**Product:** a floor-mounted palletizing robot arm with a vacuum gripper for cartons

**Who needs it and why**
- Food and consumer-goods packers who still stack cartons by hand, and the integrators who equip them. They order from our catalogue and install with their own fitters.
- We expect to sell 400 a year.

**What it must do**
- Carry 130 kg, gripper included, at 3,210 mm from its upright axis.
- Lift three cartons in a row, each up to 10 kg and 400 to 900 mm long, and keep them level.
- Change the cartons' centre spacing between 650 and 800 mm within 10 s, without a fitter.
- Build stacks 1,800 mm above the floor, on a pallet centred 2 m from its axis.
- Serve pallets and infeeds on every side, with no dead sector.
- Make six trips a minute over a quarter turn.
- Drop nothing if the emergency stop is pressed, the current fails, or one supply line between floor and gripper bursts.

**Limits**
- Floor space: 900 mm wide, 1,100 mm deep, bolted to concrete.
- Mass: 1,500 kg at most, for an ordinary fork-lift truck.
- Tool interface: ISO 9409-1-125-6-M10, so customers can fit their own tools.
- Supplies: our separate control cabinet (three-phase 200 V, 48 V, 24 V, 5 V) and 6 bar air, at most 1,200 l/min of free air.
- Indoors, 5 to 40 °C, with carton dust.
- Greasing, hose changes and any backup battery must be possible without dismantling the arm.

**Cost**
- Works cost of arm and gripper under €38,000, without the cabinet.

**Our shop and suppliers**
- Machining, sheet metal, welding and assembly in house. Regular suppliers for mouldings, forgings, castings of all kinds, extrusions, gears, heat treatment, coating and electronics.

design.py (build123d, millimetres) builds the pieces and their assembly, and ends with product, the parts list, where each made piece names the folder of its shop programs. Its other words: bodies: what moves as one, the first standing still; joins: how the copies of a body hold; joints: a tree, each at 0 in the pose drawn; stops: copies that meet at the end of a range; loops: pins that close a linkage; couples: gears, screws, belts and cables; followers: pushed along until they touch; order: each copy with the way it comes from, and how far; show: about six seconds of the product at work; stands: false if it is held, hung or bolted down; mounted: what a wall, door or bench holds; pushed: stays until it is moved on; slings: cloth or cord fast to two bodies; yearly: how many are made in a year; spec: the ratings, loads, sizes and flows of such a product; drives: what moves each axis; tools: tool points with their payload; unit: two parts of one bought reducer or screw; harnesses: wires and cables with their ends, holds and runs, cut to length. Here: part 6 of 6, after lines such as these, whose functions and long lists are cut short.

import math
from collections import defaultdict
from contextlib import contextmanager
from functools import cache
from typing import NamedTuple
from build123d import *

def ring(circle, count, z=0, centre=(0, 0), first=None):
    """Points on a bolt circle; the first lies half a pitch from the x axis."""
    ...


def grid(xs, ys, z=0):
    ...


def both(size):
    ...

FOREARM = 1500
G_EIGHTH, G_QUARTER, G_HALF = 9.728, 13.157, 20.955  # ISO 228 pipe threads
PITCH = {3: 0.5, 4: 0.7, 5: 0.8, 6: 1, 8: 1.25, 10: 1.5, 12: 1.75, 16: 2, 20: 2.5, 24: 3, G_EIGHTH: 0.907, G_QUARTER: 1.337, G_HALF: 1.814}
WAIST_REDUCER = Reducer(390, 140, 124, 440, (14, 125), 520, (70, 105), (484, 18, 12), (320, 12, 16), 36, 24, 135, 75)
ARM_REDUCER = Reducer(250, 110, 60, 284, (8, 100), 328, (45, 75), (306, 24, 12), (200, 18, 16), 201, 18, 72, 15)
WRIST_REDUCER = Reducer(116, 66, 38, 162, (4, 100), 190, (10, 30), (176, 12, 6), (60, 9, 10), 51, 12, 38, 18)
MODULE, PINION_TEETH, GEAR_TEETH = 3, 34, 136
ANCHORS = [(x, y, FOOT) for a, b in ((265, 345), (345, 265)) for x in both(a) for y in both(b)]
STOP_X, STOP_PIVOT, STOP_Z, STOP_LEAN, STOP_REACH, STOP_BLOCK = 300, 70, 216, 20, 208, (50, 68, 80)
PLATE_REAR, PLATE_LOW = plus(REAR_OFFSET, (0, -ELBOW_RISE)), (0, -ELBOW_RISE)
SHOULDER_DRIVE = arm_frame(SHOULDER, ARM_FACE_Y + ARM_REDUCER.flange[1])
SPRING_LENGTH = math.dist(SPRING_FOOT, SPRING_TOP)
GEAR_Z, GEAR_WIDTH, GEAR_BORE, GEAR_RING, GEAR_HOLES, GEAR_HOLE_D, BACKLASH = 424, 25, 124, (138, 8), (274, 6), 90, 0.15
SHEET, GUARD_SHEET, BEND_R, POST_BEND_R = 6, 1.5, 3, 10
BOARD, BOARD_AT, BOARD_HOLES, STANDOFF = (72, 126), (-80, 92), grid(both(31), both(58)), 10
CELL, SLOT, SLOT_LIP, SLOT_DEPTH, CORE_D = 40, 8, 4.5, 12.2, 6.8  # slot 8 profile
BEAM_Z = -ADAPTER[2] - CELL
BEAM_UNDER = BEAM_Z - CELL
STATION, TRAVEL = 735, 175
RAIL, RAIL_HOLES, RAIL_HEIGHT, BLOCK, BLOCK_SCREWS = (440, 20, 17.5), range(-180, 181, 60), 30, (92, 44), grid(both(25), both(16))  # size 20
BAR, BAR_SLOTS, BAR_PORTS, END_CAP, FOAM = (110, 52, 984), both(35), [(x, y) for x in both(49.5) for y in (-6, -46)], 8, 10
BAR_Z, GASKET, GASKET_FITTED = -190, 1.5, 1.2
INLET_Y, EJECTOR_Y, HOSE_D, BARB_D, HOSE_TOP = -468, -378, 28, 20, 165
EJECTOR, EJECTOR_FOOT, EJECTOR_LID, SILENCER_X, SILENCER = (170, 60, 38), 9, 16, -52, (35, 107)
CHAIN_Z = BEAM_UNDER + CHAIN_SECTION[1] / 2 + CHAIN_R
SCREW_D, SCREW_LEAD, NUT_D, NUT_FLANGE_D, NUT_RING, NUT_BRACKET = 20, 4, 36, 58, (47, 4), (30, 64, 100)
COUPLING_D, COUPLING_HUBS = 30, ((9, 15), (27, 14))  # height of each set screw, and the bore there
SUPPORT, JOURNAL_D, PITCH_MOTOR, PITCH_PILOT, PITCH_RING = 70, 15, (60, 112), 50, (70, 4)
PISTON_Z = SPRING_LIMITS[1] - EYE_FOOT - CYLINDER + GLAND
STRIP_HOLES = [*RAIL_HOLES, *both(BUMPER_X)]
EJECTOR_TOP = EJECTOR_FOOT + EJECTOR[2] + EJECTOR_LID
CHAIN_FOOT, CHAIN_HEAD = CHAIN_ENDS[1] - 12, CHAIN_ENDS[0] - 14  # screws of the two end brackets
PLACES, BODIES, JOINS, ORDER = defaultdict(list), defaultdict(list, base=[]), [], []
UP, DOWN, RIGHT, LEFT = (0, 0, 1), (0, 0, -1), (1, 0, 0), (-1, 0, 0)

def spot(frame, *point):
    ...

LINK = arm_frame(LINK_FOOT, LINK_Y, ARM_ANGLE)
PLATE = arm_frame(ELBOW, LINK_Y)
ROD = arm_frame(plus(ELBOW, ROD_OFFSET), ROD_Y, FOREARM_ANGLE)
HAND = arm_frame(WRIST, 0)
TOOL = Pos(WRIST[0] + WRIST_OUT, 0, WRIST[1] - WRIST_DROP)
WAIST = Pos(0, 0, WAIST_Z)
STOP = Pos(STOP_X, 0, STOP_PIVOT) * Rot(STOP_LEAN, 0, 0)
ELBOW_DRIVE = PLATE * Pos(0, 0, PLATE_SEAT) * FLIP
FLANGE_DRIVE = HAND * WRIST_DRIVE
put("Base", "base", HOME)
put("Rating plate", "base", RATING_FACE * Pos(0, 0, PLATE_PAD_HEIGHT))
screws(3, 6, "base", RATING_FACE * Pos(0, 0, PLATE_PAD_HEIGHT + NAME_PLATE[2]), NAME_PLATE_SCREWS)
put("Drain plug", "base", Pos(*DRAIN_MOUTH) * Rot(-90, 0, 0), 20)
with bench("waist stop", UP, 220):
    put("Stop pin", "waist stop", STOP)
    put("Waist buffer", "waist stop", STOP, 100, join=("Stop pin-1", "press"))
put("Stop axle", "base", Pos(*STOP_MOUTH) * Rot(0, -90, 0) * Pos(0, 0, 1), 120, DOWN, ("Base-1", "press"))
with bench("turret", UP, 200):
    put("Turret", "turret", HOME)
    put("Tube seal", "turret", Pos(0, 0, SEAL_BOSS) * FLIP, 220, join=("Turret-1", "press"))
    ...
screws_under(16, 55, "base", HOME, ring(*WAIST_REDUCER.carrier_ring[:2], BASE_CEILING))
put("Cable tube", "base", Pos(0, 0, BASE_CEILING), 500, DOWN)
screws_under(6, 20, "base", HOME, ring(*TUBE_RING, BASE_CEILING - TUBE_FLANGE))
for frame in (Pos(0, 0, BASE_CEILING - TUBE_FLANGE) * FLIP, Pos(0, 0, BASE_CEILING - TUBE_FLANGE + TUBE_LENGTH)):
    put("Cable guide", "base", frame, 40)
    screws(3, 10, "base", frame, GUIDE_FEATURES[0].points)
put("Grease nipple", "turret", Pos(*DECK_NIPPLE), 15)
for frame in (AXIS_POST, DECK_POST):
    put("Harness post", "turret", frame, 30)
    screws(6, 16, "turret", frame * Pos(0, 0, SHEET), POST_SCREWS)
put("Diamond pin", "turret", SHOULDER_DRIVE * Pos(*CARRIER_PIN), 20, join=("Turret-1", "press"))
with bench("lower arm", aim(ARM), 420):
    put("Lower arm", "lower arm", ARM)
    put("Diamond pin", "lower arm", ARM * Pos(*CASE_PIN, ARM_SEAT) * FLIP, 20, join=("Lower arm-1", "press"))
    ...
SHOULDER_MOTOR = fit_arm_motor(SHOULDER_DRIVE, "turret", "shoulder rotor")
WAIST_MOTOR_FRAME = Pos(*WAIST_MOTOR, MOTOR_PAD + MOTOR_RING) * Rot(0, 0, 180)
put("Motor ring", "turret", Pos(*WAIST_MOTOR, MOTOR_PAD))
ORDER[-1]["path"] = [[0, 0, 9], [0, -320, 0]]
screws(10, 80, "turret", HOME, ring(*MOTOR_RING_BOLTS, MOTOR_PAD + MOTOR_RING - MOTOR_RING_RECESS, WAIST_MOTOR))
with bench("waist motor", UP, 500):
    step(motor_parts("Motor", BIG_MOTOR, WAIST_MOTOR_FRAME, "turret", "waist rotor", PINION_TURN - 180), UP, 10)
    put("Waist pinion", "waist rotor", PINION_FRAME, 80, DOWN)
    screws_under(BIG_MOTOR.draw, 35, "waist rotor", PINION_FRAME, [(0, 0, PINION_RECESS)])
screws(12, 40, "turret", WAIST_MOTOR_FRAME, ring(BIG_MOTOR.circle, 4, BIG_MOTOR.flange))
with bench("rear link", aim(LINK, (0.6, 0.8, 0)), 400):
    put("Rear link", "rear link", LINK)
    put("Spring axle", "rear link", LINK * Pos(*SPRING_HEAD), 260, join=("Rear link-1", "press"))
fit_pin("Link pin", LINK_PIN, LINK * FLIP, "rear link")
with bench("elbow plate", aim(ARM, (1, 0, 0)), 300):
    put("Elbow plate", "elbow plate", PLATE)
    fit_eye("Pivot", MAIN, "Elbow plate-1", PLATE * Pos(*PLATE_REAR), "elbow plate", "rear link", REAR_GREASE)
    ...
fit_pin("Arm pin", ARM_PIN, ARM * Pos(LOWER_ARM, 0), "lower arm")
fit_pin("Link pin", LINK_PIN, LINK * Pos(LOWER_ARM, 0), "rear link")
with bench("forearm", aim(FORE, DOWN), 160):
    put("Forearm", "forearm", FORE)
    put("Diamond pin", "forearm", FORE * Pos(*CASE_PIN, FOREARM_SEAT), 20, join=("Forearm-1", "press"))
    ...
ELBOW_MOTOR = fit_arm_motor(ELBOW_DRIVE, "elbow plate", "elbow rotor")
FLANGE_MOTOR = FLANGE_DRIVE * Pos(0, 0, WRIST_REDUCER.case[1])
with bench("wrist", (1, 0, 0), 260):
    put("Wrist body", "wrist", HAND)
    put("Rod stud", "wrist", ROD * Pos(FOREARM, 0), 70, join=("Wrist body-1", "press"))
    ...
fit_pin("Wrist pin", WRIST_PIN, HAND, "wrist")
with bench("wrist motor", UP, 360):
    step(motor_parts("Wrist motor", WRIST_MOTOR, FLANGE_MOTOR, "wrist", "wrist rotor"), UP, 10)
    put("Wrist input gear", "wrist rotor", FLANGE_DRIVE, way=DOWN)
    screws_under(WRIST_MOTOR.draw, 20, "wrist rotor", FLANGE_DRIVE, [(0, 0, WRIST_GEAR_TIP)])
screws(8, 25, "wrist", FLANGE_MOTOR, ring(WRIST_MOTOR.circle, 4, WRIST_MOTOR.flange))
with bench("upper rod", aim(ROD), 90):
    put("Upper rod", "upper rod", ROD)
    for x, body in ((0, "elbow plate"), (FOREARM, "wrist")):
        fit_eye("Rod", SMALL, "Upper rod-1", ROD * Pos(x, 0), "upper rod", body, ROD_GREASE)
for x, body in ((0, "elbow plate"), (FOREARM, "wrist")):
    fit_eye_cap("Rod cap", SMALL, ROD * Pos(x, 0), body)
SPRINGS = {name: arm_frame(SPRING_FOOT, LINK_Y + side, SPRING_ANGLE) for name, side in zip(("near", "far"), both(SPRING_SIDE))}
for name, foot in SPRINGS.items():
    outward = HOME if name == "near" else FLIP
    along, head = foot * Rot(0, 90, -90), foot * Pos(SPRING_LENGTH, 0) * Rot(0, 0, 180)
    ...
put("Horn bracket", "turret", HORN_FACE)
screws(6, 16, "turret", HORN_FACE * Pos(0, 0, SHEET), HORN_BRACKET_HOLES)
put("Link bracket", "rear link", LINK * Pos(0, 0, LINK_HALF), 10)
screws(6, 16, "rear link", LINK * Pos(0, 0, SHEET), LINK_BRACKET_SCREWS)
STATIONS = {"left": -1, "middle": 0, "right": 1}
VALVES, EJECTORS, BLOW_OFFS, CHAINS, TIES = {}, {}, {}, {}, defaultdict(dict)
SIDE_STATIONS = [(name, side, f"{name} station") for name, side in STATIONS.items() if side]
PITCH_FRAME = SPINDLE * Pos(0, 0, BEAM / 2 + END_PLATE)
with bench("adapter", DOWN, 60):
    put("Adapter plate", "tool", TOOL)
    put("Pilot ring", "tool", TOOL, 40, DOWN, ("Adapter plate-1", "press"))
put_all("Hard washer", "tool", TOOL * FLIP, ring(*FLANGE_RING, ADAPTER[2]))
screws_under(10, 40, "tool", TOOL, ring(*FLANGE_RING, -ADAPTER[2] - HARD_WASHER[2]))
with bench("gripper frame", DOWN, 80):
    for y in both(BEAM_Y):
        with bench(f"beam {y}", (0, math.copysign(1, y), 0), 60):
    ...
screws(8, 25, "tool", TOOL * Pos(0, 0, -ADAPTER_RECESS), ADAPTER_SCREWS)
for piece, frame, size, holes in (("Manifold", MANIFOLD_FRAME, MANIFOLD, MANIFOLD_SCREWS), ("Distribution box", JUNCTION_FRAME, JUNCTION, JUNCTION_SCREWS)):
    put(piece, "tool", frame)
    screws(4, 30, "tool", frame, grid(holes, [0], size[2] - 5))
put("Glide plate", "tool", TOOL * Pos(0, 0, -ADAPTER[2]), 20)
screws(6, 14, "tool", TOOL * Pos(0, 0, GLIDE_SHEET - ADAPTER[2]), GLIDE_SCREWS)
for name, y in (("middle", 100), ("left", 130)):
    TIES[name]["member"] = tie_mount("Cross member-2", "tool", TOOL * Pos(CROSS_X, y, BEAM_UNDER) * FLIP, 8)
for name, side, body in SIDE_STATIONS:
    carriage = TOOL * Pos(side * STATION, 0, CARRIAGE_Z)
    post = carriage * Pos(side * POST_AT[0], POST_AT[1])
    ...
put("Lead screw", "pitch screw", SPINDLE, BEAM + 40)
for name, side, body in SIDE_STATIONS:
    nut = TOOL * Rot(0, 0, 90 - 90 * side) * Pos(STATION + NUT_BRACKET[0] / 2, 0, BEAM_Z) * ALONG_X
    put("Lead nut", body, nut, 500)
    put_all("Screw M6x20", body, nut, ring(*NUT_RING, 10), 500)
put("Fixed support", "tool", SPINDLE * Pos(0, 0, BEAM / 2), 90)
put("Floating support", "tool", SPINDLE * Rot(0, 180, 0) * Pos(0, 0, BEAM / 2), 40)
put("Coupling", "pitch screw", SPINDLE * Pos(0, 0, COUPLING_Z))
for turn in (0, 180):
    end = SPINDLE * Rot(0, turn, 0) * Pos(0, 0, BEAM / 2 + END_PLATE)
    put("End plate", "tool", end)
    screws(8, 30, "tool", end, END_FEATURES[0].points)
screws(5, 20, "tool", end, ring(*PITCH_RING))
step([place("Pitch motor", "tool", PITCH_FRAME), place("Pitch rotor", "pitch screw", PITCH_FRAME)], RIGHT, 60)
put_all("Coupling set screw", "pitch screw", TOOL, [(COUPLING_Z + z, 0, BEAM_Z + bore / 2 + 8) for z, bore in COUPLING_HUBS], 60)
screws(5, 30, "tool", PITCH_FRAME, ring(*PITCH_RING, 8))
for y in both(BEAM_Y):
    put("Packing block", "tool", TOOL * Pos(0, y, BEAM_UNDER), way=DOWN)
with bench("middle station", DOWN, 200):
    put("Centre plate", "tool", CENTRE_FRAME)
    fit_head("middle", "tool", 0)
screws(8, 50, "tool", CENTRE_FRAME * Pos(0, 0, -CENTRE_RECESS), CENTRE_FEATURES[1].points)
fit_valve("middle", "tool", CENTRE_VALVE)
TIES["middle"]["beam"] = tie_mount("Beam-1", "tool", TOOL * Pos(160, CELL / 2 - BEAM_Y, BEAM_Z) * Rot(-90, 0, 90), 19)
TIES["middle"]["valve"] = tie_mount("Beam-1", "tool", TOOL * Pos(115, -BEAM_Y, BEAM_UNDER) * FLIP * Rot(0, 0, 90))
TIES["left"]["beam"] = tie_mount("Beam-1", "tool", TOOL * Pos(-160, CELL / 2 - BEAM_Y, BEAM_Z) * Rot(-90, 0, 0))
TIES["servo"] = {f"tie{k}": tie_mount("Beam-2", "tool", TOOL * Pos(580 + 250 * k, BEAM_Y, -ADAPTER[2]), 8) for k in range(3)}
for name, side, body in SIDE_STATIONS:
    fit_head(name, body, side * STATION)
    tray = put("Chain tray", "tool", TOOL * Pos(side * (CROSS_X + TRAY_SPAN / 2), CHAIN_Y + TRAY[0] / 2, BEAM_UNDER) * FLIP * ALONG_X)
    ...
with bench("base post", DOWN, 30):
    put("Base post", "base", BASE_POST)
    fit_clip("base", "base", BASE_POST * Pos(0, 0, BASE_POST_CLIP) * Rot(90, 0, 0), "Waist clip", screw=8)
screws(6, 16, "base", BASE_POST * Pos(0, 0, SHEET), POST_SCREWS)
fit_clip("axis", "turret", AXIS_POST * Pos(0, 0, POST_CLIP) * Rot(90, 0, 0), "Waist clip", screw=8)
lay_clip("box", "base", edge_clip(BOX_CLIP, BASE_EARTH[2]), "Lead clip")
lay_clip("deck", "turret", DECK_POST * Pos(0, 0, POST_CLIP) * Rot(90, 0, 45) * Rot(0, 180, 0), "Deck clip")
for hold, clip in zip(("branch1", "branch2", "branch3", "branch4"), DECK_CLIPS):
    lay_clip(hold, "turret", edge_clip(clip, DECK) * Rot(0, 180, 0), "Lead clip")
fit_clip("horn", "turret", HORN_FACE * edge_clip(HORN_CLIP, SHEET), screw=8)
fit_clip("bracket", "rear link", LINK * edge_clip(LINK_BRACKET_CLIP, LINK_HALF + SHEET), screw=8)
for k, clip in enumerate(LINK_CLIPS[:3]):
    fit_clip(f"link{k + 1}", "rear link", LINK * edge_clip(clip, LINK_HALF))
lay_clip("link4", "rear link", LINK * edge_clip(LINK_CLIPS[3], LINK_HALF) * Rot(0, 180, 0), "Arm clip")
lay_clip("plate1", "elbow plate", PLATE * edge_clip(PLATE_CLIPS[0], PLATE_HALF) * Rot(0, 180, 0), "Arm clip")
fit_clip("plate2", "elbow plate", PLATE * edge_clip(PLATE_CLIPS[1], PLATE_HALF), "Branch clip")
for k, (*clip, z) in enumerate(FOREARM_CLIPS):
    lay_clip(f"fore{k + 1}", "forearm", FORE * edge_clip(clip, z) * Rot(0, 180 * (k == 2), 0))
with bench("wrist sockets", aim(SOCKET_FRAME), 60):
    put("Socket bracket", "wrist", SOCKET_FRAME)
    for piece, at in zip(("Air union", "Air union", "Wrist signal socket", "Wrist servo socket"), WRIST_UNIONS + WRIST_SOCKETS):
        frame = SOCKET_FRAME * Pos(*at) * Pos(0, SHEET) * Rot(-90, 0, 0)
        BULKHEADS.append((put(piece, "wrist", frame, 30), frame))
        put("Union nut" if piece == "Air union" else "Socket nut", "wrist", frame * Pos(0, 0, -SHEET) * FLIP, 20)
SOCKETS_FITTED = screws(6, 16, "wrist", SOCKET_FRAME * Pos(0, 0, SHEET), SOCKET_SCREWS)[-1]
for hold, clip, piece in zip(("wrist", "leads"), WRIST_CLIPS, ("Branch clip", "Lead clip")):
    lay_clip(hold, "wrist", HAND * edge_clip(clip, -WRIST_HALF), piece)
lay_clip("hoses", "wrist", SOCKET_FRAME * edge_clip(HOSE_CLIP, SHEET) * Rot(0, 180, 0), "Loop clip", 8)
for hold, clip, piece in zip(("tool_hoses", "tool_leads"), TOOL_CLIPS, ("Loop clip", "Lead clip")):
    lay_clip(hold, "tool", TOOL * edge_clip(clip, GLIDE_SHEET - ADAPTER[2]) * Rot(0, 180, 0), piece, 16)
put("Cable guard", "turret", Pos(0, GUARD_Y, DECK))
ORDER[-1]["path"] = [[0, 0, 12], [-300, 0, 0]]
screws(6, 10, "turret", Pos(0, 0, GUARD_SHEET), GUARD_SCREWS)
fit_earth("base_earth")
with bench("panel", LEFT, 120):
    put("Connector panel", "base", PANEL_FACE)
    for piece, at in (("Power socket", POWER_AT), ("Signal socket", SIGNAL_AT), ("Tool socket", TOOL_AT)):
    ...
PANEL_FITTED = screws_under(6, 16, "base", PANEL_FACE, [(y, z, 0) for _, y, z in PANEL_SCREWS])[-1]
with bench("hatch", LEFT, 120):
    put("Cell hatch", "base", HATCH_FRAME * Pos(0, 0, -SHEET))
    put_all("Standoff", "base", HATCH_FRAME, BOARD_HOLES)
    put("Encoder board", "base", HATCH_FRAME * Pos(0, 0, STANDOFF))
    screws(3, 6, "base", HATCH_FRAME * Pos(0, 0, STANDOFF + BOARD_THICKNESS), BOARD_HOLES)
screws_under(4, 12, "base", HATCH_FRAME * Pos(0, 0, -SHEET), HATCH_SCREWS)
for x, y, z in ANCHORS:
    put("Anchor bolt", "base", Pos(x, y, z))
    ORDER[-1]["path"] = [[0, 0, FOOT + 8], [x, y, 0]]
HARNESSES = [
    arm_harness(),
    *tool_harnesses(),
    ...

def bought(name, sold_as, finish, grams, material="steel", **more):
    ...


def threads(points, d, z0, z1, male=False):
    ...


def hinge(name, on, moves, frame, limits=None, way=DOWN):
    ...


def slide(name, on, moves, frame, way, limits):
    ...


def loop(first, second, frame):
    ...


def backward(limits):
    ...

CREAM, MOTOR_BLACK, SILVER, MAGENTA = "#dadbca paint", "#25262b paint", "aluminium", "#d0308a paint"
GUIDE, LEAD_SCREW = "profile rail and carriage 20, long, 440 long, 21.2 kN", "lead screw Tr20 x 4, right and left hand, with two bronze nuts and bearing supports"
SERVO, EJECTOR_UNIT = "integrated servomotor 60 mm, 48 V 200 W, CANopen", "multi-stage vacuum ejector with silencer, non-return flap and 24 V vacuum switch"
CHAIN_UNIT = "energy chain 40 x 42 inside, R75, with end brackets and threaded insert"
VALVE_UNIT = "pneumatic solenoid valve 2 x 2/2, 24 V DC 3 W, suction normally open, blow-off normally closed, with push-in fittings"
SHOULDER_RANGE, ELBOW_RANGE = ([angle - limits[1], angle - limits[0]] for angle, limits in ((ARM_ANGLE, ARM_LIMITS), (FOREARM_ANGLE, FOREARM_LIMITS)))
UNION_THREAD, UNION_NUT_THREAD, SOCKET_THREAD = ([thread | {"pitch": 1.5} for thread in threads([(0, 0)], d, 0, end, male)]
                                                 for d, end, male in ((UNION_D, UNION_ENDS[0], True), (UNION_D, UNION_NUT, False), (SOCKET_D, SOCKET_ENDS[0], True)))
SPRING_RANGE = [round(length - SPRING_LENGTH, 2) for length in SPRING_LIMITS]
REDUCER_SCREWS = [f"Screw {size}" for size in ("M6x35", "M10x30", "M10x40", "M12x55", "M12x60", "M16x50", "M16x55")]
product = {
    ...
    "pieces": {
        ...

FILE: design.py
        **bought("Union nut", "lock nut M20 x 1.5, 24 across flats", "nickel", 9, "brass", threads=UNION_NUT_THREAD),
        **bought("Wrist signal socket", "M12 bulkhead socket, 12-pole, A-coded, M16 x 1.5", "nickel", 24, "brass", threads=SOCKET_THREAD),
        **bought("Wrist servo socket", "M12 bulkhead socket, 4-pole, T-coded, 63 V 12 A, M16 x 1.5", "nickel", 26, "brass", threads=SOCKET_THREAD),
        **bought("Standoff", "hexagon standoff M3 x 10, male and female", "brass", 2, "brass", threads=threads([(0, 0)], 3, 0, -SHEET, True) + threads([(0, 0)], 3, STANDOFF, STANDOFF - 7)),
        **bought("Manifold", "air manifold 5 x G1/4, with push-in fittings, 10 mm in and 8 mm out, and a non-return valve in each of its two inlets", SILVER, 290, "aluminium"),
        **bought("Distribution box", "passive distribution box, M12 8-pole ports, M12 12-pole trunk", "black plastic", 130, "PA6"),
        **bought("Steady bush", "flanged plain bush 20 x 23 x 21.5, flange 30, plastic", "dark grey plastic", 4, "filled pa6 with solid lubricant"),
        **{f"Slot nut M{d}": {"bought": f"T-slot nut for profile, slot 8, M{d}, steel", "material": "mild steel", "finish": "zinc steel", "grams": 12,
                              "threads": threads([(0, 0)], d, 1.2 - SLOT_LIP, -6.4 - SLOT_LIP)} for d in (4, 5, 6, 8)},
        **bought("Nut strip", "T-slot nut bar, slot 8, 9 x M5, steel", "zinc steel", 320, threads=threads(grid(STRIP_HOLES, [0]), 5, 1.2 - SLOT_LIP, -6.4 - SLOT_LIP)),
        **bought("Rail", GUIDE, "ground steel", 970), **bought("Rail block", GUIDE, "ground steel", 390, threads=threads(BLOCK_SCREWS, 5, RAIL_HEIGHT, RAIL_HEIGHT - 8)),
        **bought("Rail bumper", "urethane stop buffer 20 x 26 with steel bush", "black plastic", 12, "polyurethane"),
        **bought("Lead screw", LEAD_SCREW, "bright steel", 5000), **bought("Lead nut", LEAD_SCREW, "bronze", 440, "phosphor bronze"),
        **bought("Fixed support", LEAD_SCREW, "blackened steel", 700, threads=threads(ring(*PITCH_RING), 5, 0, -14)),
        **bought("Floating support", LEAD_SCREW, "blackened steel", 250, threads=threads(ring(*PITCH_RING), 5, 0, -14)),
        **bought("Coupling", "jaw coupling 30 x 36, bores 14 and 15", SILVER, 55, "aluminium",
                 threads=[{"male": False, "d": 5, "pitch": PITCH[5], "from": [0, COUPLING_D / 2, z], "to": [0, bore / 2, z]} for z, bore in COUPLING_HUBS]),
        **bought("Pitch motor", SERVO, MOTOR_BLACK, 950, "aluminium"), **bought("Pitch rotor", SERVO, "ground steel", 300),
        **bought("Ejector", EJECTOR_UNIT, "black plastic", 380, "PPS"), **bought("Ejector lid", EJECTOR_UNIT, SILVER, 330, "aluminium"), **bought("Silencer", EJECTOR_UNIT, "#1b8fd0 paint", 70, "aluminium"),
        **bought("Suction inlet", "vacuum filter inlet G1/2 with 20 mm hose barb", "black plastic", 70, "PA6", threads=threads([(0, 0)], G_HALF, 0, -7, True)),
        **bought("Suction hose", "wire-reinforced PVC vacuum hose 20 x 28", "#b9b7a0 plastic", 150, "rubber", tube=HOSE_D),
        **bought("Gauge", "back-entry vacuum gauge 40, G1/8", "chrome", 60, "brass", threads=threads([(0, 0)], G_EIGHTH, 0, -7, True)),
        **bought("Blow-off elbow", "push-in elbow G1/8, 6 mm", "nickel", 15, "brass", threads=threads([(0, 0)], G_EIGHTH, 0, -7, True)),
        **bought("Valve", VALVE_UNIT, SILVER, 190, "aluminium"), **bought("Valve coil", VALVE_UNIT, "black plastic", 90, "PA6"),
        **bought("Energy chain", CHAIN_UNIT, "black plastic", 520, "PA6"), **bought("Chain head", CHAIN_UNIT, "black plastic", 25, "PA6"),
        **bought("Chain foot", CHAIN_UNIT, "black plastic", 25, "PA6", threads=threads([(CHAIN_FOOT, 0)], 5, BEAM_UNDER - CHAIN_Z, BEAM_UNDER - CHAIN_Z + 7)),
        **bought("Earth lock washer", "serrated lock washer DIN 6798 A 6.4", "zinc steel", 0.4, "spring steel"), "Earth screw": {"bought": "ISO4762 M6x8"},
        **bought("Wide washer", "large washer ISO 7093 M8", "zinc steel", 6), **bought("Hard washer", "hardened washer DIN 6340 M10, 350 HV", "blackened steel", 16),
        **bought("Sealing washer", "bonded sealing washer M8, 8.7 x 14 x 1", "zinc steel", 1),
        "Dowel": {"bought": "ISO2338 10x20"}, **bought("Diamond pin", "hardened diamond locating pin, shank 10 p6 x 10, head 9.95 x 10, lands 2", "ground steel", 10),
        **bought("Stop axle", "hardened pull dowel ISO 8735 16 m6 x 100, with M8 inner thread", "ground steel", 151), "Coupling set screw": {"bought": "ISO4026 M5x8"},
        "Socket nut": {"bought": "ISO4035 M16x1.5"}, "Frame screw": {"bought": "ISO4762 M8x55", "finish": "blackened steel"},
        **{piece: {"bought": piece.replace("Screw", "ISO4762") + " 12.9" * (piece in REDUCER_SCREWS)} for piece in PLACES if piece.startswith("Screw M")},
    },
    "bodies": BODIES,
    "joins": JOINS,
    # Each range is that of one axis. The elbow reaches its lower end only with the arm 65 degrees or more forward, and its upper
    # end only with the gripper's beam turned aside; the controller keeps to these limits, which are not listed
    "joints": [
        hinge("waist", "base", "turret", WAIST * Pos(0, 0, 70), [-180, 180], UP),
        hinge("waist stop", "base", "waist stop", STOP, [0, 2 * STOP_LEAN], LEFT),
        hinge("shoulder", "turret", "lower arm", SHOULDER_DRIVE * Pos(0, 0, 55), SHOULDER_RANGE),
        hinge("link pivot", "turret", "rear link", LINK, SHOULDER_RANGE),
        hinge("plate pivot", "lower arm", "elbow plate", PLATE * Pos(*PLATE_LOW), backward(SHOULDER_RANGE)),
        hinge("elbow", "elbow plate", "forearm", ELBOW_DRIVE * Pos(0, 0, 55), ELBOW_RANGE, UP),
        hinge("rod pivot", "elbow plate", "upper rod", ROD, ELBOW_RANGE),
        hinge("wrist pivot", "forearm", "wrist", HAND, backward(ELBOW_RANGE)),
        hinge("flange", "wrist", "tool", FLANGE_DRIVE * Pos(0, 0, 35), [-360, 360], UP),
        hinge("centre gear", "turret", "centre gear", Pos(0, 0, GEAR_Z - 30), way=UP),
        hinge("waist rotor", "turret", "waist rotor", WAIST_MOTOR_FRAME, way=UP),
        hinge("shoulder rotor", "turret", "shoulder rotor", SHOULDER_MOTOR, way=UP),
        hinge("elbow rotor", "elbow plate", "elbow rotor", ELBOW_MOTOR),
        hinge("wrist rotor", "wrist", "wrist rotor", FLANGE_MOTOR, way=UP),
        *(hinge(f"{name} spring foot", "turret", f"{name} plunger", foot, [-46, 64], UP) for name, foot in SPRINGS.items()),
        *(slide(f"{name} spring", f"{name} plunger", f"{name} cylinder", foot * Pos(PISTON_Z, 0), RIGHT, SPRING_RANGE) for name, foot in SPRINGS.items()),
        *(slide(body, "tool", body, TOOL * Pos(side * STATION, 0, BEAM_Z), (side, 0, 0), list(both(TRAVEL))) for _, side, body in SIDE_STATIONS),
        hinge("pitch screw", "tool", "pitch screw", PITCH_FRAME, way=UP),
    ],
    "loops": [loop("rear link", "elbow plate", PLATE * Pos(*PLATE_REAR)), loop("upper rod", "wrist", ROD * Pos(FOREARM, 0)),
              *(loop(f"{name} cylinder", "rear link", foot * Pos(SPRING_LENGTH, 0)) for name, foot in SPRINGS.items())],
    "stops": [{"joint": body, "at": side * x, "between": [f"Rail block-{2 * k + 1}", f"Rail bumper-{4 * k + 1 + (x > 0)}"]} for k, (_, side, body) in enumerate(SIDE_STATIONS) for x in both(TRAVEL)]
    + [{"joint": "waist stop", "at": at, "between": ["Stop pin-1", "Base-1"]} for at in (0, 2 * STOP_LEAN)],
    "followers": [{"joint": "waist stop", "between": ["Waist buffer-1", "Turret-1"], "pushed": True}],
    "couples": [
        {"follows": "centre gear", "drive": "waist", "ratio": -WAIST_REDUCER.ratio, "between": ["Waist input gear-1", "Waist reducer carrier-1"], "unit": True},
        {"follows": "waist rotor", "drive": "centre gear", "ratio": -GEAR_TEETH / PINION_TEETH, "between": ["Waist pinion-1", "Centre gear-1"]},
        {"follows": "shoulder rotor", "drive": "shoulder", "ratio": 1 - ARM_REDUCER.ratio, "between": ["Arm input gear-1", "Arm reducer case-1"], "unit": True},
        {"follows": "elbow rotor", "drive": "elbow", "ratio": 1 - ARM_REDUCER.ratio, "between": ["Arm input gear-2", "Arm reducer case-2"], "unit": True},
        {"follows": "wrist rotor", "drive": "flange", "ratio": WRIST_REDUCER.ratio, "between": ["Wrist input gear-1", "Wrist reducer carrier-1"], "unit": True},
        {"follows": "pitch screw", "drive": "right station", "ratio": -360 / SCREW_LEAD, "between": ["Lead screw-1", "Lead nut-2"], "unit": True},
        {"follows": "left station", "drive": "pitch screw", "ratio": -SCREW_LEAD / 360, "between": ["Lead nut-1", "Lead screw-1"], "unit": True},
    ],
    # Torques are the motor's times the ratio, at 80 % efficiency; the lead screw gives 35 %, shared by two stations.
    # Rated torque holds up to the motors' 2000 rpm, and falls with speed beyond it; the waist's top speed asks 1560 rpm, the other arm axes' 3400 to 3830.
    # With the load entered, the controller keeps the tool under 6 m/s2 sideways and the flange under 4.5 rad/s2 (350 N m at 77 kg m2).
    "drives": [
        {"joint": "waist", "by": ["Motor housing-2", "Motor rotor-2"], "rated": 2750, "peak": 8200, "speed": 65, "brake": True},
        {"joint": "shoulder", "by": ["Motor housing-1", "Motor rotor-1"], "rated": 3840, "peak": 11500, "speed": 115, "brake": True},
        {"joint": "elbow", "by": ["Motor housing-3", "Motor rotor-3"], "rated": 3840, "peak": 11500, "speed": 115, "brake": True},
        {"joint": "flange", "by": ["Wrist motor housing-1", "Wrist motor rotor-1"], "rated": 385, "peak": 1000, "speed": 400, "brake": True},
        {"joint": "right station", "by": ["Pitch motor-1", "Pitch rotor-1"], "rated": 175, "peak": 500, "speed": 60},
    ],
    "tools": [{"on": "Tool flange-1", "at": spot(TOOL), "payload_kg": 130}],  # the rating includes the gripper, which is drawn as well
    # Bellows fold and energy chains roll between their two ends; neither ever pulls taut
    "slings": [*([f"Bellows-{k + 1}", f"{name} cylinder", f"{name} plunger"] for k, name in enumerate(SPRINGS)),
               *([CHAINS[name], body, "tool"] for name, _, body in SIDE_STATIONS)],
    "harnesses": HARNESSES,
    "order": ORDER,
    "show": [
        {"move": {"shoulder": 12, "elbow": 28, "right station": -40}, "seconds": 1.1},
        {"move": {"shoulder": -58, "elbow": 8}, "seconds": 1.4},
        {"move": {"waist": 95, "flange": -95, "shoulder": -35, "elbow": 12, "right station": 30}, "seconds": 2.8},
        {"move": {"shoulder": -8, "elbow": 48, "right station": 65}, "seconds": 1},
        {"move": {"waist": 0, "flange": 0, "shoulder": 0, "elbow": 0, "right station": 0}, "seconds": 2.8},
    ],
    "stands": False,
    "mounted": ["Base-1", *(f"Anchor bolt-{k + 1}" for k in range(len(ANCHORS)))],
    "spec": {
        "grams": 1220000,  # 1150 kg of arm, and an estimated 70 kg of gripper
        "flows": [{"of": "air", "bar": 0.6, "in": spot(TOOL, side * STATION, 0, BAR_Z - BAR[1] / 2), "out": spot(EJECTORS[name][0], SILENCER_X, 0, EJECTOR_TOP + 90), "bore": 12}
                  for name, side in STATIONS.items()],  # 0.6 bar below the air outside, from each foam bar to its silencer
    },
}
